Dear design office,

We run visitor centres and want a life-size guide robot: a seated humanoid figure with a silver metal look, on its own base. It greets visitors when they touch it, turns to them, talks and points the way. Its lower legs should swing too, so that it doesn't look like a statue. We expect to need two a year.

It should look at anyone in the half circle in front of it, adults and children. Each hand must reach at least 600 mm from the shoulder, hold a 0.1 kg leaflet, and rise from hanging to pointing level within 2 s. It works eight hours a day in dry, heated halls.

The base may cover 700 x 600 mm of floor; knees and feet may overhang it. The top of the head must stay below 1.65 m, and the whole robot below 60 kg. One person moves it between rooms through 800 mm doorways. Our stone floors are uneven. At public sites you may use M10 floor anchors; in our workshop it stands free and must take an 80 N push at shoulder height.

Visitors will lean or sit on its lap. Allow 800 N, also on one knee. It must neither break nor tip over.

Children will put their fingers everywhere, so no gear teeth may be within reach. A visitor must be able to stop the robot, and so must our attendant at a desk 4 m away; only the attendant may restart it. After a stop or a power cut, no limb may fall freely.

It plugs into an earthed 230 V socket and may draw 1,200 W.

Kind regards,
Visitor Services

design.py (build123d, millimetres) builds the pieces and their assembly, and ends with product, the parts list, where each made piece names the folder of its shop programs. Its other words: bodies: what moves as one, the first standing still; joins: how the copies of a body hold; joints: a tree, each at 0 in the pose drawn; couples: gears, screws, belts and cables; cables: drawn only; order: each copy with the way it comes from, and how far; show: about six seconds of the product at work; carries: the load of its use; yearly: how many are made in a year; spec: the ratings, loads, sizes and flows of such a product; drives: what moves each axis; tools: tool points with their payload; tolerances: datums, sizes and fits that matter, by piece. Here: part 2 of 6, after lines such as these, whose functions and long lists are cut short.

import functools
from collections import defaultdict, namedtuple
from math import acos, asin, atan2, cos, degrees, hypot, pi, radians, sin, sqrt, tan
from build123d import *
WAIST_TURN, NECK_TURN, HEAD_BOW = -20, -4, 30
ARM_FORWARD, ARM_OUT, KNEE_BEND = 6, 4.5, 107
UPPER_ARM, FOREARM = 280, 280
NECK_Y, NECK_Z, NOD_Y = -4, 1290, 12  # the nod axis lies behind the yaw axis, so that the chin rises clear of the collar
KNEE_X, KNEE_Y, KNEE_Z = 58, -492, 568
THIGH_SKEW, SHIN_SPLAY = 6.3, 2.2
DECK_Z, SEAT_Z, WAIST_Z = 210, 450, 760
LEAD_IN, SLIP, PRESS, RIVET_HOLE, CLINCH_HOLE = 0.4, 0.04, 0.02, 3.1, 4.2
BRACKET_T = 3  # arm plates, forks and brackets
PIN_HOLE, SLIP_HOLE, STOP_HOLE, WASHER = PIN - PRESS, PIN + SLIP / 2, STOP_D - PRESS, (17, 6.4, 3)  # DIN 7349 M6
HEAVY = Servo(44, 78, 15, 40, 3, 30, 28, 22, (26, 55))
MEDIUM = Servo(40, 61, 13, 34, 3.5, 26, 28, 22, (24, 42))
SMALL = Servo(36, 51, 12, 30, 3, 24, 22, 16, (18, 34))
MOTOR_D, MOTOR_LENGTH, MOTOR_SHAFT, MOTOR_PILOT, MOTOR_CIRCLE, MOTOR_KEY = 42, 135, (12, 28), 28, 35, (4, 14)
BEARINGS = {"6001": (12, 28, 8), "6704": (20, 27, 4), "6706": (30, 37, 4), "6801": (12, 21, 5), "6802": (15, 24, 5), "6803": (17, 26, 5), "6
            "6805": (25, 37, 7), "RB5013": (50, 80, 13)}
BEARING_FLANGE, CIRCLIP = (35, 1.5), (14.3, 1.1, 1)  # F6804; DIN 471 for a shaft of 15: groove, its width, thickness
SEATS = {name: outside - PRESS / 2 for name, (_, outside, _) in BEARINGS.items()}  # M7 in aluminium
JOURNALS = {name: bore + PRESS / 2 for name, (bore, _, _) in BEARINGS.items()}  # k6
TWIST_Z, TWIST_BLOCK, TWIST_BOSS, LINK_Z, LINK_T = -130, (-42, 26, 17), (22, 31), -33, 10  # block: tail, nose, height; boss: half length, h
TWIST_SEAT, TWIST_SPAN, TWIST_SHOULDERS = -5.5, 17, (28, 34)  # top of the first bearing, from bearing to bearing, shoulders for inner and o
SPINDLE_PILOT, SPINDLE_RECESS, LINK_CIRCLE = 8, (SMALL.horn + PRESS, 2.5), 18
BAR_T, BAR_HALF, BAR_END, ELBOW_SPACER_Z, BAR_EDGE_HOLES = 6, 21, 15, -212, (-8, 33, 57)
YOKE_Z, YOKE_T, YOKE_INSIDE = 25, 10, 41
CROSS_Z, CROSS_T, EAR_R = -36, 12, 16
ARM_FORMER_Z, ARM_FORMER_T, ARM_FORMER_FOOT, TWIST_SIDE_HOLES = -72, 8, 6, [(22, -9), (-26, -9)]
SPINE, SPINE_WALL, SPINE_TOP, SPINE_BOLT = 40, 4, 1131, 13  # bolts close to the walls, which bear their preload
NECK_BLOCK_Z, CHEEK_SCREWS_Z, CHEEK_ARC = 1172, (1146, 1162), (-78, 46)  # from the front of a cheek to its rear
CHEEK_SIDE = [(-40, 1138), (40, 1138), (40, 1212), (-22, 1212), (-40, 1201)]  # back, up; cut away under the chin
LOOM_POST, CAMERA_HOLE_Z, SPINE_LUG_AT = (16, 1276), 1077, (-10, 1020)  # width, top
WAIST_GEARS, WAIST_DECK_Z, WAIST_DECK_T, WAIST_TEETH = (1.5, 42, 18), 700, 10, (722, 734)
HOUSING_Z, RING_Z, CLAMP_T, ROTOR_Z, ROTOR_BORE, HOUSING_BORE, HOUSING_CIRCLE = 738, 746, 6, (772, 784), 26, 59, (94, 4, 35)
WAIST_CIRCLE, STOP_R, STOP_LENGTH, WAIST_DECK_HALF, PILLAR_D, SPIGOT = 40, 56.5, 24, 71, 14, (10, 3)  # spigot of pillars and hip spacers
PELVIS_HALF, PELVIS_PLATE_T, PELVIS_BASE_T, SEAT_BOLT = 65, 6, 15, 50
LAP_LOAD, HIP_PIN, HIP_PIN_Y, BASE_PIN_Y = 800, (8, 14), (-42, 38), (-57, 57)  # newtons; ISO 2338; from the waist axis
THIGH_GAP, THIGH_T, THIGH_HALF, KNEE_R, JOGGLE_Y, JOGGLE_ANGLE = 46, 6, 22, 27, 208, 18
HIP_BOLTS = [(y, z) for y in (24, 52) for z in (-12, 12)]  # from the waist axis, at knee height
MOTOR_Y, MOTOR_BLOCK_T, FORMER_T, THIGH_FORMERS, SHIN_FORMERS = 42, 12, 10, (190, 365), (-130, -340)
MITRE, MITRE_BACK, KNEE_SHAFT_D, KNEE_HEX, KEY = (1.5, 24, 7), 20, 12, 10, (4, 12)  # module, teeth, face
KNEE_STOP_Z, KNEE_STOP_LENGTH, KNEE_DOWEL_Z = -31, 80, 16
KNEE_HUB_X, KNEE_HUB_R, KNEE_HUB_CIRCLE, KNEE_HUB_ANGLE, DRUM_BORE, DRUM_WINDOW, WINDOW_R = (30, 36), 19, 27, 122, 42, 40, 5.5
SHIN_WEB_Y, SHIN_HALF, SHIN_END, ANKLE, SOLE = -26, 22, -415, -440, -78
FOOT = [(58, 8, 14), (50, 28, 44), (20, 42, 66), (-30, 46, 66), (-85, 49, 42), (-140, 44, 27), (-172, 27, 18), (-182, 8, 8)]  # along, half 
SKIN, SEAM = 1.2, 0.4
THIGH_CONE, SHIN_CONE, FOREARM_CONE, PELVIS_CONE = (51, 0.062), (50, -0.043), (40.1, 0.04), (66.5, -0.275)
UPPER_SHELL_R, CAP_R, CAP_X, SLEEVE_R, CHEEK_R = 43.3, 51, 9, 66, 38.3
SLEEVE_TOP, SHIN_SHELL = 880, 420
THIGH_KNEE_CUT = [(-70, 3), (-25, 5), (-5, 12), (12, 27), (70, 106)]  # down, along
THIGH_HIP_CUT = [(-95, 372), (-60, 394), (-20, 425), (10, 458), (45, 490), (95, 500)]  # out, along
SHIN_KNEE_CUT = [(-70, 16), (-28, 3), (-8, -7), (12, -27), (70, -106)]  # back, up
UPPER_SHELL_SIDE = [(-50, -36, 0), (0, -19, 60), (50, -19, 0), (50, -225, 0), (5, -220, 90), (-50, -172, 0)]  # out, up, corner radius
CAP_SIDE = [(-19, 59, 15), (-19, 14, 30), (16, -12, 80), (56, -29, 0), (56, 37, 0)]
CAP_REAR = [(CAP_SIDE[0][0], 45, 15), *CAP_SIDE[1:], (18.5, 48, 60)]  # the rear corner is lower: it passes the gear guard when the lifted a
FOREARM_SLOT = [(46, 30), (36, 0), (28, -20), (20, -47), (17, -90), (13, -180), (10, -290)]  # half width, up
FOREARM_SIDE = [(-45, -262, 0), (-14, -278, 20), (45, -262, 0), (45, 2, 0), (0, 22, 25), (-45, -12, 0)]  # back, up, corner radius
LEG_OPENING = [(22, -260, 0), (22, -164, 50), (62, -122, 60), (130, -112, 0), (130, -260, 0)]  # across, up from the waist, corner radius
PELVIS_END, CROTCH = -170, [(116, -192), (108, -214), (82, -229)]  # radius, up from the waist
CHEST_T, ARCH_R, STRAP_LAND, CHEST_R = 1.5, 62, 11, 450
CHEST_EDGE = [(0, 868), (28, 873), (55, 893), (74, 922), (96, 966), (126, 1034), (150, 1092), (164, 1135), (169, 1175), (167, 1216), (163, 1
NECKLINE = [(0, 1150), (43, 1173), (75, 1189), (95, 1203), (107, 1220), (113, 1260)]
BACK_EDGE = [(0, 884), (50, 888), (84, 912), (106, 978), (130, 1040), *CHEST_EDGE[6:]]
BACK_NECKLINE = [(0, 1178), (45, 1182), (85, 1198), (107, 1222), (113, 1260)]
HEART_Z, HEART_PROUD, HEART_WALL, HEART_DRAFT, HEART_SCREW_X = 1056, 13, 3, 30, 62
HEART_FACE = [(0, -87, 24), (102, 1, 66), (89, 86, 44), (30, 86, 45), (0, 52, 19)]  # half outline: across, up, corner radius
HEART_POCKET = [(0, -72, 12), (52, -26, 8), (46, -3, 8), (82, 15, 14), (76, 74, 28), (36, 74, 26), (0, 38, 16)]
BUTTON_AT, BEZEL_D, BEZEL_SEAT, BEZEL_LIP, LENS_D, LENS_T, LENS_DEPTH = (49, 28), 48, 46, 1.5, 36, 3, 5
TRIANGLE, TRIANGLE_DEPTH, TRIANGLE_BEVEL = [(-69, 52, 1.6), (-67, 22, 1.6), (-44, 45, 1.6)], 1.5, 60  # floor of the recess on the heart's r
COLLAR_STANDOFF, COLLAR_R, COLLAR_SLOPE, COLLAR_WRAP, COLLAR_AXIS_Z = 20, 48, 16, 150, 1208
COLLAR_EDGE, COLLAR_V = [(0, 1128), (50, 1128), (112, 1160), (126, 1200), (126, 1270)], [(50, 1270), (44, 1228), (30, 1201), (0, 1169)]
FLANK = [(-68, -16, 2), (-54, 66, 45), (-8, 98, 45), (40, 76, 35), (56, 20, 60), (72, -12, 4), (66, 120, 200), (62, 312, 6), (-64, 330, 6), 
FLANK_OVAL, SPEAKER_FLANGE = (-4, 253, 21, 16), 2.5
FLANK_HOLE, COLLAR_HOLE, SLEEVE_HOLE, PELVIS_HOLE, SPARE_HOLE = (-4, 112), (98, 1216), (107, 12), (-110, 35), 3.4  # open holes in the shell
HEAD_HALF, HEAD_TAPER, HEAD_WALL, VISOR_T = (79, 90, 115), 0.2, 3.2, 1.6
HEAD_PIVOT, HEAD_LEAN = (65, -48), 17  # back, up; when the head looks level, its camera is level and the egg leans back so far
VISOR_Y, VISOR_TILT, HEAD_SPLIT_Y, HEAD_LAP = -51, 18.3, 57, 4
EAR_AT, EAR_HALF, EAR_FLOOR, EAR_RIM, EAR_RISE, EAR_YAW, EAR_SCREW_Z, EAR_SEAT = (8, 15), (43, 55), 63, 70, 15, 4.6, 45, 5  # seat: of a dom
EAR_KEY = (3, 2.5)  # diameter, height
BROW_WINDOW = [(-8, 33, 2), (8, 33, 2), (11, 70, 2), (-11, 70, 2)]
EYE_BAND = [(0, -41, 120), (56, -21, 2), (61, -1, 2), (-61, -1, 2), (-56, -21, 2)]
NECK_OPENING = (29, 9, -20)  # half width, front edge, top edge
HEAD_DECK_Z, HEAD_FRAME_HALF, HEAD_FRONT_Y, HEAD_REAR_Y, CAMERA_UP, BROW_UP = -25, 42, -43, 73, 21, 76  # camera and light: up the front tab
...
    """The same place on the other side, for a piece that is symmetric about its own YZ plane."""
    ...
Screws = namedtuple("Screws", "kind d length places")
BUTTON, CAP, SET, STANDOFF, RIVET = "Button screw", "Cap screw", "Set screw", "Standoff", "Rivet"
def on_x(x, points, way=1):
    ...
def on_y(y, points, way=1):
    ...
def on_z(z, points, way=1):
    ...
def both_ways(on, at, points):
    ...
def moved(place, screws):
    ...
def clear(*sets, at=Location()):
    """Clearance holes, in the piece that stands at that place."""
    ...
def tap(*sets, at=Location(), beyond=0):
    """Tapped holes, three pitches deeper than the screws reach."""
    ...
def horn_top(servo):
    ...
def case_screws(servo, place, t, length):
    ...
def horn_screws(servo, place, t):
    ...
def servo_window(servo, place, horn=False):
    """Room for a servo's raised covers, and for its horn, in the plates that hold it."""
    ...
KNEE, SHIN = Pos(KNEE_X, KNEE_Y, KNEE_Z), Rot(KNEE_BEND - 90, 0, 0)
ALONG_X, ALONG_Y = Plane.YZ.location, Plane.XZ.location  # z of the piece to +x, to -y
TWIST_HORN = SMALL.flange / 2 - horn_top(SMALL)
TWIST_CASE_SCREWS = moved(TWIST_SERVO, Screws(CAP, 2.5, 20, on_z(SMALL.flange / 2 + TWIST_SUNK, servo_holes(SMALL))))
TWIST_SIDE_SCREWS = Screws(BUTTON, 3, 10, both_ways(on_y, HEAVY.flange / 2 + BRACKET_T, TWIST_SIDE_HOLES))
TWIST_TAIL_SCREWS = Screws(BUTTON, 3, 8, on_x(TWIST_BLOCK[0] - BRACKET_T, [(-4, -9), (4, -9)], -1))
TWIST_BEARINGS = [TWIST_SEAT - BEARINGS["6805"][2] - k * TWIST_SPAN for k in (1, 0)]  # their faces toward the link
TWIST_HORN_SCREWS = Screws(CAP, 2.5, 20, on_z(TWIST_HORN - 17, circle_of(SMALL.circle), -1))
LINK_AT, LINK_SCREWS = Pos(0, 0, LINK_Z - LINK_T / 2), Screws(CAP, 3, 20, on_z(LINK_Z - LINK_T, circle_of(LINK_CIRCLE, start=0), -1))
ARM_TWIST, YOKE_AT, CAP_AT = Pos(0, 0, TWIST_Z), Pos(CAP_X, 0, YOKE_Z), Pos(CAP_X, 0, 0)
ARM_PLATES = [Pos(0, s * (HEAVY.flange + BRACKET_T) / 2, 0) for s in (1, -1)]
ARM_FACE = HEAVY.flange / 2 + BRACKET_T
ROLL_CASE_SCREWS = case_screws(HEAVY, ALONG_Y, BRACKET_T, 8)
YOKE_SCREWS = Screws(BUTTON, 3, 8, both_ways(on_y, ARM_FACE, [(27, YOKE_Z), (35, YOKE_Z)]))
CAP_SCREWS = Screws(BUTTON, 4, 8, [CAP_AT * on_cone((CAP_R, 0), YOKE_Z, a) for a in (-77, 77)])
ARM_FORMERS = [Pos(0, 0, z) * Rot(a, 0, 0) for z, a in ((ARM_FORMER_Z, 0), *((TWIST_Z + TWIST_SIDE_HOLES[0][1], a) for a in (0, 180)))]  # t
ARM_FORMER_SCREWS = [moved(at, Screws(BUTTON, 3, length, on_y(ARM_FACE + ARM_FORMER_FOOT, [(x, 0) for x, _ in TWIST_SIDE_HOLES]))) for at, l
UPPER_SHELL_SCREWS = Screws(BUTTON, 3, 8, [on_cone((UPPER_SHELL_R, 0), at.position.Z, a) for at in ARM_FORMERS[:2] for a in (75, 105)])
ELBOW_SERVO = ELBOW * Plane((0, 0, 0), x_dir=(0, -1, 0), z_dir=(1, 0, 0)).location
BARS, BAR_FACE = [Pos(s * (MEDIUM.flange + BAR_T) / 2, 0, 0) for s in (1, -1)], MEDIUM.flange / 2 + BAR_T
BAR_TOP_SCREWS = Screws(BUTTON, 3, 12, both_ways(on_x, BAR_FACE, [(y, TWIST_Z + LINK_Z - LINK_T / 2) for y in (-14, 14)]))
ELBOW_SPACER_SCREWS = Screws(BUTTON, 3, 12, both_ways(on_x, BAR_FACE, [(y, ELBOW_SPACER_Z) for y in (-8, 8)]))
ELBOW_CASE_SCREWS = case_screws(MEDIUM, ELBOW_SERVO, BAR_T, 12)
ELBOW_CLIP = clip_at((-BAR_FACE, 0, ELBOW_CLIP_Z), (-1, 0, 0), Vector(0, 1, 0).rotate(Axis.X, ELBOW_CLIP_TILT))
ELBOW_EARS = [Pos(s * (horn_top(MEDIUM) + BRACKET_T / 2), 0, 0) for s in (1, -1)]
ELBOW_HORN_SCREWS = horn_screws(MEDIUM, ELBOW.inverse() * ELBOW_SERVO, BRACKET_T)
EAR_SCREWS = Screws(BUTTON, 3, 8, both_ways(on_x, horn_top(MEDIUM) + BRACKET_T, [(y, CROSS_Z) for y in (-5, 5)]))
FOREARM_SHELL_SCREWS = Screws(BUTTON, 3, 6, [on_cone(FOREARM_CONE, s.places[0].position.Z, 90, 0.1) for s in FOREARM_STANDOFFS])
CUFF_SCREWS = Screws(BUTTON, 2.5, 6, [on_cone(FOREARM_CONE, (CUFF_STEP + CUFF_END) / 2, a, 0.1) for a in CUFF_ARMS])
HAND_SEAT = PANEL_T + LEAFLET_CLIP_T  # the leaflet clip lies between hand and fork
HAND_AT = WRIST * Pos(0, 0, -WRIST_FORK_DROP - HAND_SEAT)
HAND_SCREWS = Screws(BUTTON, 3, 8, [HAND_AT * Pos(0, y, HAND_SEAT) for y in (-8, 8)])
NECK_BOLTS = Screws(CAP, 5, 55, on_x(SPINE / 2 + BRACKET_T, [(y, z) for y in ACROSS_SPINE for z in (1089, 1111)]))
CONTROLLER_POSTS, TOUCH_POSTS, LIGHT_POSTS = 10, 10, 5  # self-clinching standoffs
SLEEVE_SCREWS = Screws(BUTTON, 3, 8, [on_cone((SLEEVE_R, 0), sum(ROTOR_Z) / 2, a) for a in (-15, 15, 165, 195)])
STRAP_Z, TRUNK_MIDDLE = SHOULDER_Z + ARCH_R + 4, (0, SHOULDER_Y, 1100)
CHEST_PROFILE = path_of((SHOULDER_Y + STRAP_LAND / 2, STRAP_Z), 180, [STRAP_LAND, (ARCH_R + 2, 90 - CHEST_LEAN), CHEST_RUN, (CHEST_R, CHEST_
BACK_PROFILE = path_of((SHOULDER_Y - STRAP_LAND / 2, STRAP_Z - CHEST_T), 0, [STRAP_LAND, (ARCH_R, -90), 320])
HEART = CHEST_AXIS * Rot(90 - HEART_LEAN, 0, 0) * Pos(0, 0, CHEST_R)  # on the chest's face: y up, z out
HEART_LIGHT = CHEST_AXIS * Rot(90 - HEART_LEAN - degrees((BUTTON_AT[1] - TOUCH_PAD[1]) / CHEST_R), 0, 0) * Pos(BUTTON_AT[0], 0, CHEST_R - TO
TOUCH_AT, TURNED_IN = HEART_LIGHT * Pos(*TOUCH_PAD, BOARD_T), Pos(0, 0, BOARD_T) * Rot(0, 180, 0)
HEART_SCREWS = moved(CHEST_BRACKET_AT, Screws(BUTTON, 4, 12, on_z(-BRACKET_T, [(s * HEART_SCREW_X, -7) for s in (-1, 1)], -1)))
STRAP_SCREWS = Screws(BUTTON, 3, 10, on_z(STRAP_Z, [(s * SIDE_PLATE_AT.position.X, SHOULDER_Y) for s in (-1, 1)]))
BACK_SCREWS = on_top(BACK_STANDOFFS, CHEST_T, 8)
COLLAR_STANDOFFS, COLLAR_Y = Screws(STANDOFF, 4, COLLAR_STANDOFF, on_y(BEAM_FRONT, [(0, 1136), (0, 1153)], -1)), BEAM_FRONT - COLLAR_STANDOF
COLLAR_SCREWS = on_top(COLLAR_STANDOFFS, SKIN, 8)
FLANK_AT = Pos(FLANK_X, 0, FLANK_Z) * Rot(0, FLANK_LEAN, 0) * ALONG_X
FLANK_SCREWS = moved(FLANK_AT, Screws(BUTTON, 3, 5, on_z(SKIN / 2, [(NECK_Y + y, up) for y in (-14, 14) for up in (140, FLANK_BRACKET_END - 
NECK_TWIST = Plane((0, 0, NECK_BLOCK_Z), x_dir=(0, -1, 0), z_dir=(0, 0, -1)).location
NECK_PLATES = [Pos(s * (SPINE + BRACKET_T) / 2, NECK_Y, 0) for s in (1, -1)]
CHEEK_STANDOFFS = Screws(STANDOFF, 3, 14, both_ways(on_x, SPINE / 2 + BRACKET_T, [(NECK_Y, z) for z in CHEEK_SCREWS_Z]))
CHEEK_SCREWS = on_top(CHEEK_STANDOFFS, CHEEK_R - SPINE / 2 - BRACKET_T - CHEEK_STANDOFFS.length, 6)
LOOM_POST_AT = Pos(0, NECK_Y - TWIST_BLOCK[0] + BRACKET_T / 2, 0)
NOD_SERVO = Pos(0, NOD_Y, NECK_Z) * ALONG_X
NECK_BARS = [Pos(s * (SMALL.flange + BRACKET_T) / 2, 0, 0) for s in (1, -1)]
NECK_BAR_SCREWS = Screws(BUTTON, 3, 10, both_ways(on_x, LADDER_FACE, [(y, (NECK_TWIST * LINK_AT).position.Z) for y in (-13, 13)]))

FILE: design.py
NOD_CASE_SCREWS = case_screws(SMALL, NOD_SERVO, BRACKET_T, 8)
NOD_HORN = Pos(0, *HEAD_PIVOT) * ALONG_X
NOD_HORN_SCREWS = horn_screws(SMALL, NOD_HORN, BRACKET_T)
HEAD_SCREWS = Screws(BUTTON, 3, 25, both_ways(on_x, EAR_FLOOR, [(EAR_AT[0], z) for z in (-8, 12)]))
REAR_CAP_SCREW = Screws(BUTTON, 3, 12, on_y(HEAD_REAR_Y + 9, [(0, -8)]))
FRONT_TAB = Pos(0, HEAD_FRONT_Y, HEAD_DECK_Z) * Rot(HEAD_LEAN, 0, 0) * ALONG_Y  # on its face: y up, z out
CAMERA_AT = FRONT_TAB * Pos(0, CAMERA_UP, 0)
CAMERA_SCREWS = moved(CAMERA_AT, Screws(BUTTON, 3, 6, on_z(3, [(-13, 0), (13, 0)])))
BROW_LIGHT = FRONT_TAB * Pos(0, BROW_UP, LIGHT_POSTS - BRACKET_T)
EAR_DOME_AT = Pos(EAR_FLOOR, *EAR_AT) * ALONG_X  # the domes come off to bare the head's screws
DOME_SCREWS = moved(EAR_DOME_AT, Screws(BUTTON, 3, 10, on_z(EAR_SEAT, [(0, -EAR_SCREW_Z), (0, EAR_SCREW_Z)])))
EAR_KEY_AT = Pos(EAR_HALF[0] - 2, 0)  # a dome goes back one way only

# ---- Waist and pelvis
WAIST, WAIST_DECK_TOP, CLAMP_Z = Pos(0, 0, WAIST_Z), WAIST_DECK_Z + WAIST_DECK_T, RING_Z + BEARINGS["RB5013"][2]
WAIST_MOTOR = Pos(0, WAIST_GEARS[0] * sum(WAIST_GEARS[1:]) / 2, WAIST_DECK_Z)
WAIST_PINION = WAIST_MOTOR * Rot(0, 0, meshing(90, WAIST_TURN, WAIST_GEARS))
WAIST_PINION_BEARING = WAIST_MOTOR * Pos(0, 0, HOUSING_Z - WAIST_DECK_Z)
MOTOR_SCREWS, KNEE_MOTOR_SCREWS = (Screws(CAP, 4, length, on_z(t, circle_of(MOTOR_CIRCLE))) for length, t in ((16, WAIST_DECK_T), (20, MOTOR_BLOCK_T)))
PINION_SET_SCREW = Screws(SET, 4, 5, on_y(MOTOR_SHAFT[0] / 2 + 5, [(0, 16.5)]))
HOUSING_BOLTS, PILLARS = Screws(CAP, 5, 65, on_z(CLAMP_Z + CLAMP_T, circle_of(*HOUSING_CIRCLE))), on_z(WAIST_DECK_TOP, circle_of(*HOUSING_CIRCLE))
WAIST_WHEEL_SCREWS = Screws(CAP, 4, 35, on_z(WAIST_TEETH[0], circle_of(WAIST_CIRCLE, start=0), -1))
STOP_PIN, HOME_SWITCH = Pos(0, -STOP_R, CLAMP_Z + 0.5), Pos(0, -WAIST_CIRCLE / 2, WAIST_TEETH[0] - WAIST_WHEEL_SCREWS.d - 0.7)  # the switch sees a screw's head pass
PELVIS_PLATES, PELVIS_FACE = [Pos(s * (PELVIS_HALF + PELVIS_PLATE_T / 2), 0, 0) for s in (1, -1)], PELVIS_HALF + PELVIS_PLATE_T
PELVIS_TOP_SCREWS = Screws(BUTTON, 5, 16, both_ways(on_x, PELVIS_FACE, [(y, WAIST_DECK_Z + WAIST_DECK_T / 2) for y in (-16, 16)]))
PELVIS_FOOT_SCREWS = Screws(CAP, 5, 16, both_ways(on_x, PELVIS_FACE, [(y, SEAT_Z + PELVIS_BASE_T / 2) for y in (-32, 0, 32)]))
SEAT_BOLTS = Screws(CAP, 8, 30, on_z(SEAT_Z + PELVIS_BASE_T, circle_of(2 * sqrt(2) * SEAT_BOLT)))
BASE_DOWELS = both_ways(on_x, PELVIS_FACE - HIP_PIN[1], [(y, SEAT_Z + PELVIS_BASE_T / 2) for y in BASE_PIN_Y])
HIP_DOWELS = on_x(PELVIS_FACE - HIP_PIN[1] / 2, [(y, KNEE_Z) for y in HIP_PIN_Y])
PELVIS_RISE = degrees(atan2(-PELVIS_CONE[1], 1))
PELVIS_SCREWS = [Screws(BUTTON, 3, 6, [Rot(0, 0, a) * Pos(cone_r(PELVIS_CONE, -16.5), 0, WAIST_Z - 16.5) * Rot(0, 90 - PELVIS_RISE, 0) for a in angles])
                 for angles in ((-6, -174), (6, 35, 90, 145, 174))]

# ---- Thigh, in KNEE, and shin, in SHIN
THIGH_FACE, JOGGLE = THIGH_GAP / 2 + THIGH_T, PELVIS_FACE + THIGH_GAP / 2 + THIGH_T - KNEE_X
THIGH_PLATES = [Pos(s * (THIGH_GAP + THIGH_T) / 2, 0, 0) for s in (1, -1)]
THIGH_SHELL_AT, SHIN_SHELL_AT = Rot(0, 0, -THIGH_SKEW) * Rot(-90, 0, 0), Rot(0, -SHIN_SPLAY, 0)
KNEE_MOTOR = Pos(0, MOTOR_Y, 0) * ALONG_Y
MOTOR_BLOCK_SCREWS = Screws(BUTTON, 4, 12, both_ways(on_x, THIGH_FACE, [(MOTOR_Y - MOTOR_BLOCK_T / 2, z) for z in (-5, 5)]))
DRUM_SCREWS = Screws(BUTTON, 3, 12, both_ways(on_x, THIGH_FACE, [circle_of(KNEE_R + DRUM_BORE / 2, 1, a)[0] for a in (-75, 75)]))
THIGH_FORMER_AT = [Pos(x, y, 0) for x, y in zip((0, JOGGLE), THIGH_FORMERS)]
THIGH_FORMER_SCREWS = Screws(BUTTON, 4, 16, [at * p for at in THIGH_FORMER_AT for p in both_ways(on_x, THIGH_FACE, [(0, -14), (0, 14)])])
HIP_SCREWS = Screws(CAP, 6, 80, on_x(JOGGLE + THIGH_FACE + WASHER[2], [(y - KNEE_Y, z) for y, z in HIP_BOLTS]))
KNEE_PINS = [(MOTOR_Y - MOTOR_BLOCK_T / 2, s * KNEE_DOWEL_Z) for s in (-1, 1)]
KNEE_DOWELS = both_ways(on_x, THIGH_FACE, KNEE_PINS)
KNEE_SHAFT_AT = SHIN * ALONG_X * Rot(0, 0, KNEE_HUB_ANGLE - 90)
MITRE_PHASE = KNEE_BEND + KNEE_HUB_ANGLE - 180 + 180 / MITRE[1]
KNEE_HUBS = [KNEE_SHAFT_AT * Rot(0, a, 0) for a in (0, 180)]
KNEE_SHOULDER = THIGH_GAP / 2 - BEARING_FLANGE[1]
KNEE_BEARING_END = KNEE_SHOULDER + BEARINGS["F6804"][2]
KEY_AT = Pos(KNEE_SHAFT_D / 2 - 2.5, 0, KNEE_BEARING_END - 1.5 - KEY[1] / 2)
KNEE_STOP = Pos(0, MOTOR_Y - MOTOR_BLOCK_T / 2, KNEE_STOP_Z) * ALONG_X  # both cheeks of the shin meet this bar, and the knee takes its zero there
KNEE_HUB_SCREWS = Screws(BUTTON, 4, 8, [hub * p for hub in KNEE_HUBS for a in (48, 90, 132) for p in on_z(KNEE_HUB_X[1] + BRACKET_T, circle_of(KNEE_HUB_CIRCLE, 1, a))])
KNEE_END_SCREWS = Screws(BUTTON, 5, 16, both_ways(on_x, KNEE_HUB_X[1] + BRACKET_T + 2.5, [(0, 0)]))
SHIN_FORMER_SCREWS = Screws(BUTTON, 4, 12, both_ways(on_x, KNEE_HUB_X[1] + BRACKET_T, [(y, z) for y in (-9, 13) for z in SHIN_FORMERS]))
ANKLE_SCREWS = Screws(BUTTON, 4, 10, both_ways(on_x, KNEE_HUB_X[1] + BRACKET_T, [(y, SHIN_END + 12) for y in (-9, 11)]))
FOOT_AT = Pos(0, 0, ANKLE) * SHIN.inverse()


def seam_screws(middle, radius, ways):
    """Two screws that hold a rolled shell on a former, one on each side of its seam."""
    return [spot(Vector(middle) + Vector(w) * (radius + 0.4), w) for w in ways]


THIGH_SEAM, SHIN_SEAM = (-98, -82), (81, 99)
THIGH_MIDDLES = [(y * tan(radians(THIGH_SKEW)), y, 0) for y in THIGH_FORMERS]
SHIN_MIDDLES = [(-z * tan(radians(SHIN_SPLAY)), 0, z) for z in SHIN_FORMERS]
THIGH_SHELL_SCREWS = Screws(BUTTON, 4, 10, [p for m in THIGH_MIDDLES for p in seam_screws(m, cone_r(THIGH_CONE, hypot(*m)), [(u, 0, v) for a in THIGH_SEAM for u, v in circle_of(2, 1, a)])])
SHIN_SHELL_SCREWS = Screws(BUTTON, 4, 10, [p for m in SHIN_MIDDLES for p in seam_screws(m, cone_r(SHIN_CONE, m[2]) - 0.2, [(u, v, 0) for a in SHIN_SEAM for u, v in circle_of(2, 1, a)])])


# ---- Pedestal
def along_edge(a, b, distance, z):
    """A place on an edge of an outline: x along it, y inward, z up."""
    way = (Vector(*b) - Vector(*a)).normalized()
    return Plane(Vector(*a, z) + way * distance, x_dir=way, z_dir=(0, 0, 1)).location


def edges_of(half):
    """Front edge, left edges and rear edge of a symmetric outline."""
    line = [(-half[0][0], half[0][1]), *half, (-half[-1][0], half[-1][1])]
    return list(zip(line, line[1:]))


def with_mirror(places):
    return places + [mirrored(p) for p in places]


CHASSIS_TOP, UNDER_DECK, UNDER_SEAT = CHASSIS_Z + CHASSIS_T, DECK_Z - DECK_T, SEAT_Z - DECK_T
EDGE_CLEATS = [[along_edge(a, b, s, UNDER_DECK) * Pos(0, OVERHANG + PANEL_T, 0) * Rot(-90, 0, 0) for s in row] for (a, b), row in zip(edges_of(DECK), CLEATS)]
CLEAT_PLACES = EDGE_CLEATS[0] + with_mirror(sum(EDGE_CLEATS[1:-1], [])) + EDGE_CLEATS[-1]
CLEAT_ROW = [(s * RIVET_PITCH / 2, CLEAT / 2) for s in (-1, 1)]
CLEAT_TOP, CLEAT_SIDE = Screws(RIVET, 3, DECK_T + CLEAT_T, on_y(-DECK_T, CLEAT_ROW, -1)), Screws(BUTTON, 3, PANEL_T + CLEAT_T, on_z(-PANEL_T, CLEAT_ROW, -1))
DECK_RIVETS, SKIRT_SCREWS = (s._replace(places=[c * p for c in CLEAT_PLACES for p in s.places]) for s in (CLEAT_TOP, CLEAT_SIDE))

# Each seat panel: its place, the ends of its lower and upper edge, and how far it leans in
Panel = namedtuple("Panel", "at foot top lean")
PANELS = []
for (a, b), top_edge in zip(edges_of(SEAT_FOOT), edges_of(SEAT_TOP)):
    half = (Vector(*b) - Vector(*a)).length / 2
    at = along_edge(a, b, half, DECK_Z)
    ends = [(at.inverse() * Pos(*p)).position for p in top_edge]
    PANELS.append(Panel(at, (-half, half), (ends[0].X, ends[1].X), ends[0].Y))
FRONT, CORNER, SIDE, REAR = PANELS
PANEL_HEIGHT = UNDER_SEAT - DECK_Z


def on_panel(panel, x, up):
    """A place on a seat panel's outside: y up, z out."""
    return panel.at * Rot(90 - degrees(atan2(panel.lean, PANEL_HEIGHT)), 0, 0) * Pos(x, up, 0)


def flange_rivets(panel, top):
    (x0, x1), y, z = (panel.top, panel.lean + 15, SEAT_Z - DECK_Z) if top else (panel.foot, 15, PANEL_T)
    return [panel.at * Pos(x, y, z) for x in (x0 + 30, *[(x0 + x1) / 2] * (x1 - x0 > 150), x1 - 30)]


SEAT_RIVETS, FOOT_RIVETS = (Screws(RIVET, 3, DECK_T + PANEL_T, flange_rivets(REAR, top) + flange_rivets(FRONT, top) * top + with_mirror(flange_rivets(CORNER, top) + flange_rivets(SIDE, top)[top:])) for top in (True, False))
SEAT_SCREWS = Screws(BUTTON, 5, 12, with_mirror(flange_rivets(SIDE, True)[:1]))
CORNER_RIVETS = Screws(RIVET, 3, PANEL_T, with_mirror([on_panel(CORNER, sum(CORNER.top) / 2 + x, 232) for x in (-20, 20)]))
FRONT_PANEL_SCREWS = Screws(BUTTON, 4, 8, [on_panel(FRONT, s * SEAT_TAB_X, 19) for s in (-1, 1)])
SEAT_TAB_SCREWS = moved(FRONT.at, Screws(BUTTON, 5, 12, on_z(PANEL_T, [(s * SEAT_TAB_X, -17) for s in (-1, 1)])))
DECK_SCREWS = Screws(BUTTON, 6, 10, on_z(DECK_Z, DECK_POSTS))
CASTORS = [Pos(x, y, CHASSIS_Z) for x, y in CASTOR_SPOTS]
CASTOR_SCREWS = Screws(BUTTON, 5, 8, [at * p for at in CASTORS for p in on_z(-3, circle_of(sqrt(2) * CASTOR_HOLES), -1)])
UNIT_HOLES = {name: [(s * (size[0] / 2 - 12), s * (size[1] / 2 - 12)) for s in (-1, 1)] for name, (size, _) in UNITS.items()}
UNIT_HOLES["Power supply"] = [(x, y) for x in (-75, 75) for y in (-25, 25)]
UNIT_SCREWS = Screws(BUTTON, 4, 10, on_z(CHASSIS_Z, [(x + u, y + v) for name, (_, spots) in UNITS.items() for x, y in spots for u, v in UNIT_HOLES[name]], -1))
POWER_STANDOFFS = moved(Pos(*POWER_BOARD_AT), Screws(STANDOFF, 3, 14, on_z(CHASSIS_TOP, POWER_BOARD[2])))
POWER_BOARD_PLACE = Pos(*POWER_BOARD_AT, CHASSIS_TOP + POWER_STANDOFFS.length)
EARTH_SCREWS = Screws(BUTTON, 4, 6, on_z(CHASSIS_TOP + 1, [EARTH_AT, BOND_AT]))
FAN_AT, STOP_BUTTON_AT, MAINS_SWITCH_AT, GLAND_AT = on_panel(REAR, 0, 90), on_panel(SIDE, 0, 170), on_panel(REAR, -140, 60), on_panel(SIDE, 5, 118)  # the stop button is on the right
PENDANT_GLAND_AT = on_panel(REAR, 140, 60)
EARTH_STUD = Screws(BUTTON, 4, 10, [on_panel(REAR, -140, 125)])
HOUSING_LUG = EARTH_STUD.places[0] * Pos(0, 0, -PANEL_T) * Rot(180, 0, 0)
FAN_HOLES = circle_of(71.5 * sqrt(2))  # an 80 mm fan
FAN_SCREWS = moved(FAN_AT, Screws(BUTTON, 4, 10, on_z(0, FAN_HOLES)))
TERMINALS = on_y(DECK[0][1] + OVERHANG, [(x, TERMINALS_Z) for x in TERMINALS_X], -1)
PLUG_PLACE = Pos(*PLUG_AT) * Rot(0, -90, 0) * Rot(0, 0, 90)
PLACARD_STAND = Pos(*PLACARD_AT, DECK_Z) * Rot(0, 0, 45)


# ======== Shells of the limbs
def make_thigh_shell(side):
    """Origin on the knee axis; z runs to the hip, y down."""
    knee_end = curved(THIGH_KNEE_CUT, [(70, -20)], [(-70, -20)])
    hip_end = curved(THIGH_HIP_CUT, [(95, 560)], [(-95, 560)])
    away = [through(knee_end, Plane.YZ), through(hip_end, Plane.XZ)]
    if side > 0:  # the left shell has a relief over the knee
        away.append(through(rounded([(-24, -6, 0), (24, -6, 0), (0, 42, 13)]), Plane.XZ, 0, 70).rotate(Axis.Z, 31))
    with BuildPart() as shell:
        add(rolled_shell(THIGH_CONE, 0, 530, 90, away=away))
        clear(THIGH_SHELL_SCREWS, at=THIGH_SHELL_AT)
        if side < 0:
            mirror(about=Plane.YZ, mode=Mode.REPLACE)
    return shell.part


def make_shin_shell():
    """Origin on the knee axis; z runs up the shin."""
    knee_end = curved(SHIN_KNEE_CUT, [(70, 30)], [(-70, 30)])
    with BuildPart() as shell:
        add(rolled_shell(SHIN_CONE, -SHIN_SHELL, 20, 90, away=[through(knee_end, Plane.YZ)]))
        drill(5.5, 4, [on_cone(SHIN_CONE, z / cos(radians(SHIN_SPLAY)), a) for z in SHIN_FORMERS for a in SHIN_SEAM], above=1)  # wide enough for either leg
    return shell.part


def make_upper_arm_shell(side):
    with BuildPart() as shell:
        add(rolled_shell((UPPER_SHELL_R, 0), -230, 0, -135, 270, keep=[through(rounded(UPPER_SHELL_SIDE), Plane.XZ)]))
        clear(UPPER_SHELL_SCREWS)
        if side < 0:
            mirror(about=Plane.YZ, mode=Mode.REPLACE)
    return shell.part


def make_shoulder_cap(side):
    outline = through(rounded(CAP_SIDE), Plane.XZ, start=0) + through(rounded(CAP_REAR), Plane.XZ, end=0)
    with BuildPart() as cap:
        add(rolled_shell((CAP_R, 0), -40, 70, -150, 300, keep=[outline]))
        clear(CAP_SCREWS, at=CAP_AT)
        if side < 0:
            mirror(about=Plane.YZ, mode=Mode.REPLACE)
    return cap.part


def make_forearm_shell():
    """Origin on the elbow axis; open down the front."""
    slot = through(curved(FOREARM_SLOT, other_half(FOREARM_SLOT)), Plane.XZ, 0, 60)
    with BuildPart() as shell:
        add(rolled_shell(FOREARM_CONE, -FOREARM, 25, -85, 350, keep=[through(rounded(FOREARM_SIDE), Plane.YZ)], away=[slot]))
        clear(FOREARM_SHELL_SCREWS, CUFF_SCREWS)
    return shell.part

def make_hand(side):
    """A hollow mitten with a fixed thumb; origin in the middle of its root."""
    with BuildPart() as hand:
        for rows in (PALM, THUMB):
            for z, x, y, half_width, half_depth in rows:
                with BuildSketch(Plane((x, y, -z))):
                    Ellipse(half_width, half_depth)
            loft()
        for z, x, y, half_width, half_depth in PALM[1:-1]:
            with BuildSketch(Plane((x, y, -z))):
                Ellipse(half_width - HAND_WALL, half_depth - HAND_WALL)
        loft(mode=Mode.SUBTRACT)
        add(Solid.make_box(4, 12, LEAFLET_PAD[1] - LEAFLET_PAD[0], Plane((LEAFLET_CLIP_X, -6, LEAFLET_PAD[0]))))  # the leaflet clip's pad
        drill(5, PALM[1][0] + 1, [Location()])  # lets the powder out
        drill(4, 6, [HAND_AT.inverse() * p * Pos(0, 0, -HAND_SEAT) for p in HAND_SCREWS.places])  # for heat-set inserts
        if side < 0:
            mirror(about=Plane.YZ, mode=Mode.REPLACE)
    return hand.part


def make_leaflet_clip():
    """A spring strip, drawn as it lies on the palm's pad; when free it is bent 3 mm further in, and so presses. Origin as the hand's."""
    x, tip = LEAFLET_CLIP_X, LEAFLET_PAD[0] - 1
    with BuildPart() as clip:
        add(through(strip([(x - 4, tip - 8), (x, tip), (x, 0), (9, 0)], LEAFLET_CLIP_T, 1.5), Plane.XZ))
        add(through(rounded(both_halves([(12, 10), (12, -4, 2), (5, -4, 2), (5, tip - 6, 3)])), Plane.YZ), mode=Mode.INTERSECT)
        clear(HAND_SCREWS, at=HAND_AT)
    return clip.part


def make_foot():
    """A hollow shoe with a tenon for the shin; origin at the ankle."""
    up_the_shin, half = FOOT_AT.inverse(), KNEE_HUB_X[1] - 0.2
    with BuildPart() as foot:
        for wall, rows, mode in ((0, FOOT, Mode.ADD), (2.5, FOOT[1:-1], Mode.SUBTRACT)):
            shoe = Solid.make_loft([Wire.make_ellipse(w - wall, 1.1 * h - wall, Plane((0, y, SOLE + 6), x_dir=(1, 0, 0), z_dir=(0, -1, 0))) for y, w, h in rows])
            add(shoe.split(Plane.XY.offset(SOLE + wall)), mode=mode)
            if not wall:
                add(up_the_shin * through(oblong(-half, half, SHIN_WEB_Y + 4, SHIN_HALF, 6), Plane.XY, ANKLE - 48, SHIN_END + 24))
        add(up_the_shin * through(oblong(10 - half, half - 10, SHIN_WEB_Y + 7, SHIN_HALF - 3, 4), Plane.XY, ANKLE - 40, SHIN_END + 30), mode=Mode.SUBTRACT)
        drill(5, 14, [up_the_shin * p for p in ANKLE_SCREWS.places])  # for heat-set inserts
    return foot.part


# ======== Shells of the trunk
def make_pelvis_shell(rear):
    """Half of the flared pelvis, with the leg openings; origin at the waist seam."""
    opening, gap = through(rounded(LEG_OPENING), Plane.XZ), degrees(SEAM / PELVIS_CONE[0])
    with BuildPart() as shell:
        add(rolled_shell(PELVIS_CONE, PELVIS_END, 0, gap / 2 + (0 if rear else 180), 180 - gap, away=[opening, opening.mirror(Plane.YZ)]))
        clear(PELVIS_SCREWS[rear], at=WAIST)
        if rear:
            up, angle = PELVIS_HOLE
            drill(SPARE_HOLE, 3, [Rot(0, 0, a) * Pos(cone_r(PELVIS_CONE, up), 0, up) * Rot(0, 90 - PELVIS_RISE, 0) for a in (angle, 180 - angle)], above=1)
    return shell.part


def make_crotch():  # a piece of its own, for the rolls make no double curve
    """Carries the front of the pelvis round and under; its tongue is glued behind that shell."""
    flare = Vector(-PELVIS_CONE[1], -1).normalized()
    inward, rim = Vector(flare.Y, -flare.X), Vector(cone_r(PELVIS_CONE, PELVIS_END), PELVIS_END)
    corner = lambda along, depth: tuple(rim + flare * along + inward * depth)[:2]
    inside = [tuple(Vector(*p) + Vector(-u, v) * 3.2)[:2] for p, (u, v) in zip(CROTCH, ((1, 0.2), (0.7, 0.7), (0.3, 1)))]
    with BuildPart() as crotch:
        with BuildSketch(Plane.YZ):
            add(curved([corner(0.2, 0), *CROTCH], [*inside[::-1], corner(0.2, 3.2)], [corner(-14, 3.2)], [corner(-14, SKIN + 0.25)], [corner(0.2, SKIN + 0.25)]).rotate(Axis.Y, 180))
        revolve(axis=Axis.Z)
        add(through(oblong(-LEG_OPENING[0][0], LEG_OPENING[0][0], -150, 0), Plane.XY), mode=Mode.INTERSECT)
    return crotch.part


def make_waist_sleeve():
    with BuildPart() as sleeve:
        add(rolled_shell((SLEEVE_R, 0), 3, SLEEVE_TOP - WAIST_Z, 90))
        clear(SLEEVE_SCREWS, at=WAIST)
        up, angle = SLEEVE_HOLE
        drill(SPARE_HOLE, 3, [on_cone((SLEEVE_R, 0), up, a) for a in (-angle, 180 + angle)], above=1)
    return sleeve.part


def make_neck_cheek(side):
    front, rear = CHEEK_ARC
    with BuildPart() as cheek:
        add(rolled_shell((CHEEK_R, 0), SPINE_TOP, NECK_Z, front, rear - front, keep=[through(rounded(CHEEK_SIDE), Plane.YZ)]))
        clear(CHEEK_SCREWS, at=Pos(0, NECK_Y, 0))
        if side < 0:
            mirror(about=Plane.YZ, mode=Mode.REPLACE)
    return cheek.part


def vest(edge, neckline, pointed):
    hem = other_half(edge)[:-1] + edge
    neck = [neckline[::-1], other_half(neckline)[::-1]] if pointed else [neckline[:0:-1] + other_half(neckline)[::-1]]
    return through(curved(hem, *neck), Plane.XZ)


def make_chest_plate():
    """V-necked, with straps over the shoulders; origin on the waist axis at floor height."""
    with BuildPart() as plate:
        add(formed_sheet(CHEST_PROFILE, Plane.YZ, vest(CHEST_EDGE, NECKLINE, True), CHEST_T, TRUNK_MIDDLE))
        clear(STRAP_SCREWS, HEART_SCREWS)
        drill(LIGHT_WINDOW, 0, [TOUCH_AT], above=2 * TOUCH_POSTS)
        drill(CLINCH_HOLE, 0, [HEART_LIGHT * Pos(*p) for p in LIGHT_BOARD[2]], above=2 * TOUCH_POSTS)
    return plate.part


def make_back_plate():
    with BuildPart() as plate:
        add(formed_sheet(BACK_PROFILE, Plane.YZ, vest(BACK_EDGE, BACK_NECKLINE, False), CHEST_T, TRUNK_MIDDLE))
        clear(STRAP_SCREWS, BACK_SCREWS)
    return plate.part


def make_collar():
    """Two wings that roll back over the shoulders from a flat V."""
    wing = Plane((0, COLLAR_Y + COLLAR_R, COLLAR_AXIS_Z), x_dir=(0, -1, 0), z_dir=(cos(radians(COLLAR_SLOPE)), 0, -sin(radians(COLLAR_SLOPE))))
    outline = through(curved(*([p] for p in COLLAR_EDGE), COLLAR_V), Plane.XZ)
    strips = [Face.extrude(wing.offset(-60) * e, wing.z_dir * 260) & outline for e in path_of((COLLAR_R, 120), -90, [120, (COLLAR_R, -COLLAR_WRAP)])]
    with BuildPart() as collar:
        add([sheet_behind(f, SKIN, wing.origin) for strip in strips for f in strip.faces()])
        hits = collar.part.find_intersection_points(Axis((COLLAR_HOLE[0], 0, COLLAR_HOLE[1]), (0, 1, 0)))
        drill(SPARE_HOLE, 3, [spot(*min(hits, key=lambda hit: hit[0].Y))], above=3)
        mirror(about=Plane.YZ)
        clear(COLLAR_SCREWS)
    return collar.part


def make_flank():
    """Flat; x runs back, y up the slope."""
    with BuildPart() as flank:
        with BuildSketch():
            add(rounded(FLANK))
            with Locations(FLANK_OVAL[:2]):
                Ellipse(*FLANK_OVAL[2:], rotation=20, mode=Mode.SUBTRACT)
            add(disc(SPARE_HOLE, FLANK_HOLE), mode=Mode.SUBTRACT)
        extrude(amount=SKIN / 2, both=True)
        clear(FLANK_SCREWS, at=FLANK_AT)
    return flank.part


def make_heart():
    """Origin on the chest's face; its back is hollowed and follows the chest's curve."""
    with BuildPart() as heart:
        with BuildSketch(Plane.XY.offset(HEART_PROUD)):
            add(rounded(both_halves(HEART_FACE)))
        extrude(amount=-(HEART_PROUD + 15), taper=-HEART_DRAFT)
        with Locations((0, 0, -CHEST_R)):
            Cylinder(CHEST_R, 300, rotation=(0, 90, 0), mode=Mode.SUBTRACT)
        with BuildSketch(Plane.XY.offset(HEART_PROUD - HEART_WALL)):
            add(rounded(both_halves(HEART_POCKET)))
        extrude(amount=-30, mode=Mode.SUBTRACT)
        with BuildSketch(Plane.XY.offset(HEART_PROUD - TRIANGLE_DEPTH)):
            add(rounded(TRIANGLE))
        extrude(amount=TRIANGLE_DEPTH + 0.5, taper=-TRIANGLE_BEVEL, mode=Mode.SUBTRACT)
        drill(BEZEL_SEAT, HEART_WALL, [Pos(*BUTTON_AT, HEART_PROUD)])
        drill(BEZEL_D, BEZEL_LIP, [Pos(*BUTTON_AT, HEART_PROUD)])
        tap(HEART_SCREWS, at=HEART)
    return heart.part


# The bezel is flush with the heart and funnels in to the lens, which lies on its ledge.
LENS_BACK, GLUE_LINE = -LENS_DEPTH - LENS_T, 0.1
BEZEL = [(LENS_D / 2 - 1.5, LENS_BACK - 1), (BEZEL_SEAT / 2 - GLUE_LINE - LEAD_IN, LENS_BACK - 1), (BEZEL_SEAT / 2 - GLUE_LINE, LENS_BACK - 1 + LEAD_IN), (BEZEL_SEAT / 2 - GLUE_LINE, -BEZEL_LIP),
         (BEZEL_D / 2 - GLUE_LINE, -BEZEL_LIP), (BEZEL_D / 2 - GLUE_LINE, 0), (LENS_D / 2 + LENS_DEPTH, 0), (LENS_D / 2, -LENS_DEPTH), (LENS_D / 2, LENS_BACK), (LENS_D / 2 - 1.5, LENS_BACK)]


def make_button_lens():
    with BuildPart() as lens:
        with BuildSketch(Plane.XY.offset(LENS_BACK)):
            Circle(LENS_D / 2 - GLUE_LINE)
        extrude(amount=LENS_T)
    return lens.part


def make_turned(section):
    """A piece that is nothing but its turned section."""
    with BuildPart() as piece:
        turn(section)
    return piece.part


# ======== Head
@functools.cache
def egg(inset=0.0):
    a, b, h = (v - inset for v in HEAD_HALF)
    turns = [radians(t) for t in range(0, 181, 15)]
    points = [Vector(0, b * sin(t) * (1 + HEAD_TAPER * cos(t)), h * cos(t)) for t in turns]
    profile = Edge.make_spline(points, [Vector(0, 1, 0), Vector(0, -1, 0)])
    round_egg = Solid.revolve(Face(Wire([profile, Edge.make_line(points[-1], points[0])])), 360, Axis.Z)
    return round_egg.transform_geometry(Matrix([[a / b, 0, 0, 0], [0, 1, 0, 0], [0, 0, 1, 0]]))


def face_side(by=0.0):
    """All that lies in front of the visor's edge."""
    return Pos(0, VISOR_Y, 0) * Rot(VISOR_TILT, 0, 0) * Solid.make_box(300, 100, 400, Plane((-150, -100 - by, -200)))


def face_window(corners, grow=0.0):
    return through(Face(rounded(corners).outer_wire().offset_2d(grow)) if grow else rounded(corners), Plane.XZ, 20, 120)


def ear_prism(side, grow, start, end):
    return through(Face(Wire.make_ellipse(EAR_HALF[0] + grow, EAR_HALF[1] + grow)).moved(Pos(*EAR_AT)), Plane.YZ, *sorted((side * start, side * end)))


def behind(y):
    return through(oblong(-150, 150, y, 150), Plane.XY)


def neck_opening():
    half, front, top = NECK_OPENING
    return through(rounded([(-half, front, 12), (half, front, 12), (half, 150), (-half, 150)]), Plane.XY, -150, top)


def make_head_shell():
    """With a ledge for the visor, a recess for each ear and a lip for the rear cap."""
    floors = [ear_prism(s, 3, EAR_FLOOR - 3, 100) for s in (1, -1)]
    bosses = [p * Solid.make_cylinder(5, EAR_FLOOR - HEAD_FRAME_HALF - 1.1, Plane.XY.offset(HEAD_FRAME_HALF + 0.1 - EAR_FLOOR)) for p in HEAD_SCREWS.places]
    inserts = with_mirror([p * Pos(0, 0, -EAR_SEAT) for p in DOME_SCREWS.places])
    bosses += [p * Solid.make_cylinder(5, 8, Plane.XY.offset(-9)) for p in inserts]
    with BuildPart() as shell:
        add(egg() - (egg(HEAD_WALL) - floors))
        add(bosses)
        add([ear_prism(s, 0.4, EAR_FLOOR, 100) for s in (1, -1)], mode=Mode.SUBTRACT)
        add(face_side() - egg(VISOR_T + 0.1), mode=Mode.SUBTRACT)
        add(face_side(4), mode=Mode.SUBTRACT)
        add(behind(HEAD_SPLIT_Y) - egg(VISOR_T + 0.1), mode=Mode.SUBTRACT)
        add(behind(HEAD_SPLIT_Y + HEAD_LAP), mode=Mode.SUBTRACT)
        add(neck_opening(), mode=Mode.SUBTRACT)
        clear(HEAD_SCREWS)
        drill(4, 7, inserts, above=0.5)  # for heat-set inserts
        drill(EAR_KEY[0] + 0.8, EAR_KEY[1] + 1, with_mirror([EAR_DOME_AT * EAR_KEY_AT]))
    return shell.part


def make_rear_cap():
    seat = REAR_CAP_SCREW.places[0]
    with BuildPart() as cap:
        add((egg() - (egg(VISOR_T - 0.1) - seat * Solid.make_cylinder(6, 40, Plane.XY.offset(HEAD_REAR_Y - seat.position.Y)))) & behind(HEAD_SPLIT_Y + 0.3))
        add(neck_opening(), mode=Mode.SUBTRACT)
        clear(REAR_CAP_SCREW)
        drill(7, 0, [seat], above=20)
    return cap.part


def make_visor():
    with BuildPart() as visor:
        add((egg() - egg(VISOR_T)) & face_side(0.2))
        add([face_window(BROW_WINDOW, 0.15), face_window(EYE_BAND, 0.15)], mode=Mode.SUBTRACT)
    return visor.part


def make_window(corners, proud):
    """A pane in the visor."""
    with BuildPart() as window:
        add((egg(-proud) - egg(VISOR_T)) & face_window(corners))
    return window.part


def make_ear_dome():
    """Origin on the floor of its recess; z out."""
    r = EAR_HALF[1]
    sphere = (r * r + EAR_RISE ** 2) / (2 * EAR_RISE)
    squeeze = Matrix([[EAR_HALF[0] / r, 0, 0, 0], [0, 1, 0, 0], [0, 0, 1, 0]])
    balls = [Pos(0, 0, EAR_RIM - EAR_FLOOR) * Rot(0, EAR_YAW, 0) * Pos(0, 0, EAR_RISE - sphere) * Solid.make_sphere(sphere - w).rotate(Axis.X, 90).transform_geometry(squeeze) for w in (0, 2)]
    with BuildPart() as dome:
        with BuildSketch():
            Ellipse(*EAR_HALF)
        extrude(amount=40)
        add(balls[0], mode=Mode.INTERSECT)
        hollow = Face(Wire.make_ellipse(EAR_HALF[0] - 4, r - 4)) & oblong(-r, r, 6 - EAR_SCREW_Z, EAR_SCREW_Z - 6)
        add(balls[1] & through(hollow.face(), Plane.XY, -1, 40), mode=Mode.SUBTRACT)
        clear(DOME_SCREWS, at=EAR_DOME_AT)
        drill(7, 0, [EAR_DOME_AT.inverse() * p for p in DOME_SCREWS.places], above=20)  # sinks their heads
        with Locations(EAR_KEY_AT):
            Cone(EAR_KEY[0] / 2 - LEAD_IN, EAR_KEY[0] / 2, EAR_KEY[1], align=(Align.CENTER, Align.CENTER, Align.MAX))
    return dome.part


def make_head_frame():
    """One bent sheet: ears down to the neck servo, arms up to the shell, a front tab for camera and light, a rear tab for the cap."""
    t, z, ear, arm = BRACKET_T, HEAD_DECK_Z, horn_top(SMALL) + BRACKET_T, HEAD_FRAME_HALF
    (py, pz), ey, root = HEAD_PIVOT, EAR_AT[0], HEAD_PIVOT[0] - 11
    tab = lambda up: tuple((FRONT_TAB * Pos(0, up, 0)).position)[1:]
    with BuildPart() as frame:
        with BuildSketch(Plane.XY.offset(z)):
            add(rounded(both_halves([(20, HEAD_FRONT_Y + 2 * t), (20, -30), (arm - 2 * t, ey - 14), (arm - 2 * t, ey + 14), (ear - 2 * t, root - 14), (ear - 2 * t, root + 12), (9, HEAD_REAR_Y - 2 * t)])))
            add(disc(16, (0, -14)), mode=Mode.SUBTRACT)
        extrude(amount=t)
        ears = through(strip([(ear, pz - 20), (ear, z + t), (-ear, z + t), (-ear, pz - 20)], t, t), Plane.XZ)
        ear_side = [(py - 11.5, pz - 11.5, 8), (py + 11.5, pz - 11.5, 11), (py + 11.5, pz + 9, 8), (root + 11, z - 4), (root + 11, 0), (root - 11, 0), (root - 11, z - 4), (py - 11.5, pz, 8)]
        add(ears & through(rounded(ear_side), Plane.YZ))
        arms = through(strip([(-arm, 30), (-arm, z), (arm, z), (arm, 30)], t, t), Plane.XZ)
        add(arms & through(oblong(ey - 11, ey + 11, z - 10, 22, 6), Plane.YZ))
        front = through(strip([tab(BROW_UP + 20), tab(0), (-32, z)], t, t), Plane.YZ)
        add(front & FRONT_TAB * through(oblong(-20, 20, -20, BROW_UP + 9, 6), Plane.XY))
        rear = through(strip([(root, z), (HEAD_REAR_Y, z), (HEAD_REAR_Y, 10)], t, t), Plane.YZ)
        add(rear & through(oblong(-9, 9, z - 10, 0, 5), Plane.XZ))
        add(FRONT_TAB * through(oblong(-9, 9, CAMERA_UP + 16, BROW_UP - 20, 5), Plane.XY, -10, 10), mode=Mode.SUBTRACT)
        drill(8, 4, [CAMERA_AT])
        clear(NOD_HORN_SCREWS)
        tap(HEAD_SCREWS, REAR_CAP_SCREW, CAMERA_SCREWS)
        drill(CLINCH_HOLE, 10, [BROW_LIGHT * Pos(*p) for p in LIGHT_BOARD[2]])
    return frame.part


# ======== Twist set of neck and upper arms
def make_twist_block():
    """One bore holds both bearings, which take the link's bending off the servo."""
    (tail, nose, height), (boss, depth) = TWIST_BLOCK, TWIST_BOSS
    half, seat, ledge = HEAVY.flange / 2, SEATS["6805"], TWIST_SHOULDERS[1] / 2
    with BuildPart() as block:
        with BuildSketch():
            add(rounded([(tail, -half, 3), (nose, -half, 1), (nose, half, 1), (tail, half, 3)]))
        extrude(amount=-height)
        with BuildSketch():
            RectangleRounded(2 * boss, 2 * half, 1)
        extrude(amount=-depth)
        turn_away = [(0, 1), (seat / 2 + LEAD_IN + 1, 1), (seat / 2, -LEAD_IN), (seat / 2, TWIST_BEARINGS[0]), (ledge, TWIST_BEARINGS[0]), (ledge, -depth), (0, -depth)]
        add(Solid.revolve(Plane.XZ * rounded(turn_away), 360, Axis.Z), mode=Mode.SUBTRACT)
        with BuildSketch():
            add(oblong(tail - 1, 0, -SMALL.cover / 2 - 0.3, SMALL.cover / 2 + 0.3))
        extrude(amount=-SMALL.proud - 0.3, mode=Mode.SUBTRACT)
        clear(TWIST_CASE_SCREWS)
        drill(5, 0, TWIST_CASE_SCREWS.places, above=depth)
        tap(TWIST_SIDE_SCREWS, TWIST_TAIL_SCREWS)
    return block.part


# The journal ends short of the link block, so that the link's screws clamp both inner rings and their spacer against the flange.
(_bore, _seat, _width), _end = BEARINGS["6805"], TWIST_BEARINGS[0] + 0.3
TWIST_SPINDLE = stepped((SPINDLE_PILOT - SLIP, _end - 4, _end), (JOURNALS["6805"], _end, TWIST_SEAT), (TWIST_SHOULDERS[0], TWIST_SEAT, TWIST_HORN + SPINDLE_RECESS[1]))
INNER_TWIST_SPACER, OUTER_TWIST_SPACER = (stepped((d, 0, TWIST_SPAN - _width), bores=[(bore, 0, TWIST_SPAN - _width)], lead_in=0.2)
                                          for d, bore in ((TWIST_SHOULDERS[0], _bore + 0.2), (_seat - 0.2, TWIST_SHOULDERS[1])))


def make_twist_spindle():
    """Its recess centres the servo, which gives it torque alone."""
    with BuildPart() as spindle:
        turn(TWIST_SPINDLE)
        drill(SPINDLE_RECESS[0], 0, [Pos(0, 0, TWIST_HORN)], above=SPINDLE_RECESS[1])
        clear(TWIST_HORN_SCREWS)
        drill(5, 0, TWIST_HORN_SCREWS.places, above=LINK_T)
        tap(LINK_SCREWS, beyond=1)
    return spindle.part


def make_link_block(width, depth, screws, at):
    """Joins a twist spindle to the two bars of the next link; its boss bears on the inner ring."""
    with BuildPart() as block:
        with BuildSketch():
            RectangleRounded(width, depth, 1)
        extrude(amount=LINK_T / 2, both=True)
        with BuildSketch():
            Circle(TWIST_SHOULDERS[0] / 2)
        extrude(amount=TWIST_BEARINGS[0] - LINK_AT.position.Z)
        drill(SPINDLE_PILOT, LINK_T, [Location()], above=LINK_T)
        clear(LINK_SCREWS, at=LINK_AT)
        tap(screws, at=at)
    return block.part


def make_arm_link_block():
    return make_link_block(MEDIUM.flange, 2 * BAR_HALF, BAR_TOP_SCREWS, ARM_TWIST * LINK_AT)


def make_neck_link_block():
    return make_link_block(SMALL.width, SMALL.flange, NECK_BAR_SCREWS, NECK_TWIST * LINK_AT)


def make_neck_plate():
    top = NECK_BLOCK_Z + TWIST_BLOCK[2]
    with BuildPart() as plate:
        with BuildSketch(Plane.YZ):
            add(rounded([(-19, 1080, 3), (19, 1080, 3), (19, 1168, 4), (31, 1173, 3), (31, top, 3), (-26, top, 2), (-26, 1172, 4), (-19, 1166, 4)]))
        extrude(amount=BRACKET_T / 2, both=True)
        clear(NECK_BOLTS, moved(Pos(0, NECK_Y, 0) * NECK_TWIST, TWIST_SIDE_SCREWS), at=NECK_PLATES[0])
        tap(CHEEK_STANDOFFS, at=NECK_PLATES[0])
    return plate.part


def make_loom_post():
    """Stands behind the neck; the head's cables are tied to it."""
    width, top = LOOM_POST
    with BuildPart() as post:
        with BuildSketch(Plane.XZ):
            add(oblong(-width / 2, width / 2, NECK_BLOCK_Z + 3, top, 3))
        extrude(amount=BRACKET_T / 2, both=True)
        clear(moved(Pos(0, NECK_Y, 0) * NECK_TWIST, TWIST_TAIL_SCREWS), at=LOOM_POST_AT)
    return post.part


def make_neck_bar():
    """Cranked back to the nod axis."""
    half, foot, top, crank = SMALL.width / 2 + 0.5, NECK_BLOCK_Z - LINK_Z, NECK_Z - 13, (1222, 1245)
    with BuildPart() as bar:
        with BuildSketch(Plane.YZ):
            edge = lambda y: [(y, foot, 2), (y, crank[0], 10), (y + NOD_Y, crank[1], 10), (y + NOD_Y, top, 2)]
            add(rounded(edge(half) + edge(-half)[::-1]))
            add(disc(16, (NOD_Y / 2, sum(crank) / 2)), mode=Mode.SUBTRACT)
        extrude(amount=BRACKET_T / 2, both=True)
        servo_window(SMALL, NECK_BARS[0].inverse() * NOD_SERVO)
        clear(NECK_BAR_SCREWS, NOD_CASE_SCREWS, at=NECK_BARS[0])
    return bar.part


# ======== Arm
def make_arm_plate():
    """Its inner edge is cut back at the twist servo's socket."""
    foot, top, notch = TWIST_Z - TWIST_BLOCK[2], YOKE_Z + YOKE_T / 2, HEAVY.cover / 2 + 0.3
    inner_edge = [(-24, -19, 3), (-24, ARM_FORMER_Z + 14, 6), (-31, ARM_FORMER_Z + 6, 4), (-31, ARM_FORMER_Z - 6, 4), (-22, ARM_FORMER_Z - 14, 6), (-22, TWIST_Z + 4, 4), (-32, TWIST_Z - 2, 3)]
    with BuildPart() as plate:
        with BuildSketch(Plane.XZ):
            add(rounded([(-32, foot, 3), (27, foot, 2), (27, -20, 20), (39, 12, 20), (39, top, 3), (notch, top, 2), (notch, -19), *inner_edge]))
            add(oblong(-12, 17, TWIST_Z, ARM_FORMER_Z - 10, 8), mode=Mode.SUBTRACT)
        extrude(amount=BRACKET_T / 2, both=True)
        servo_window(HEAVY, ARM_PLATES[0].inverse() * ALONG_Y, horn=True)
        clear(ROLL_CASE_SCREWS, YOKE_SCREWS, ARM_FORMER_SCREWS[1], at=ARM_PLATES[0])
        tap(ARM_FORMER_SCREWS[0], at=ARM_PLATES[0])
    return plate.part


def make_arm_former():
    """Stands on an arm plate and carries the shell."""
    foot = ARM_FACE + ARM_FORMER_FOOT
    with BuildPart() as former:
        with BuildSketch():
            add(rounded([(-30, ARM_FACE), (27, ARM_FACE), (27, foot, 1), (16, foot, 2), (16, 50), (-16, 50), (-16, foot, 2), (-30, foot, 1)]))
            Circle(UPPER_SHELL_R - SKIN - 0.05, mode=Mode.INTERSECT)
        extrude(amount=ARM_FORMER_T / 2, both=True)
        clear(ARM_FORMER_SCREWS[0], at=ARM_FORMERS[0])
        tap(UPPER_SHELL_SCREWS, at=ARM_FORMERS[0])
    return former.part


def make_cap_yoke():
    """A horseshoe that holds the shoulder cap clear of the fork."""
    outside, half = CAP_R - SKIN - 0.05, HEAVY.flange / 2
    with BuildPart() as yoke:
        with BuildSketch():
            Circle(outside)
            Circle(YOKE_INSIDE, mode=Mode.SUBTRACT)
            add(oblong(5, 43, -half, half))
            add(oblong(5, 60, -60, 60), mode=Mode.INTERSECT)
            add(oblong(16, 38, -7, 7, 6), mode=Mode.SUBTRACT)
            add([oblong(x, 60, *sorted((s * y, s * 60))) for x, y in ((14.5, 44), (22.5, 39.5)) for s in (-1, 1)], mode=Mode.SUBTRACT)  # flats for the drill
        extrude(amount=YOKE_T / 2, both=True)
        tap(YOKE_SCREWS, CAP_SCREWS, at=YOKE_AT)
        drill(6, 0, [YOKE_AT.inverse() * p for p in YOKE_SCREWS.places], above=30)  # for the screws and their key
    return yoke.part

def make_elbow_bar():
    with BuildPart() as bar:
        with BuildSketch(Plane.YZ):
            add(oblong(-BAR_HALF, BAR_HALF, -UPPER_ARM - BAR_END, TWIST_Z + LINK_Z, 1))
            add(oblong(-13, 13, ELBOW_SPACER_Z + 10, TWIST_Z + LINK_Z - LINK_T - 7, 8), mode=Mode.SUBTRACT)
            add(oblong(-MEDIUM.cover / 2 - 0.3, MEDIUM.cover / 2 + 0.3, -UPPER_ARM - 20, -UPPER_ARM), mode=Mode.SUBTRACT)
        extrude(amount=BAR_T / 2, both=True)
        servo_window(MEDIUM, BARS[0].inverse() * ELBOW_SERVO, horn=True)
        clear(BAR_TOP_SCREWS, ELBOW_SPACER_SCREWS, ELBOW_CASE_SCREWS, at=BARS[0])
        tap(ELBOW_CLIP[1], at=BARS[1], beyond=BAR_T)
        drill(2, 4, on_y(-BAR_HALF, [(0, z - UPPER_ARM) for z in BAR_EDGE_HOLES], -1))
    return bar.part


def make_elbow_spacer():
    with BuildPart() as spacer:
        Box(MEDIUM.flange, 28, 8)
        tap(ELBOW_SPACER_SCREWS, at=Pos(0, 0, ELBOW_SPACER_Z))
    return spacer.part


def make_elbow_ear():
    with BuildPart() as ear:
        with BuildSketch(Plane.YZ):
            Circle(EAR_R)
            add(oblong(-SMALL.flange / 2, SMALL.flange / 2, CROSS_Z - CROSS_T / 2, 0, 2))
            Circle(4, mode=Mode.SUBTRACT)
        extrude(amount=BRACKET_T / 2, both=True)
        clear(ELBOW_HORN_SCREWS, EAR_SCREWS, at=ELBOW_EARS[0])
    return ear.part
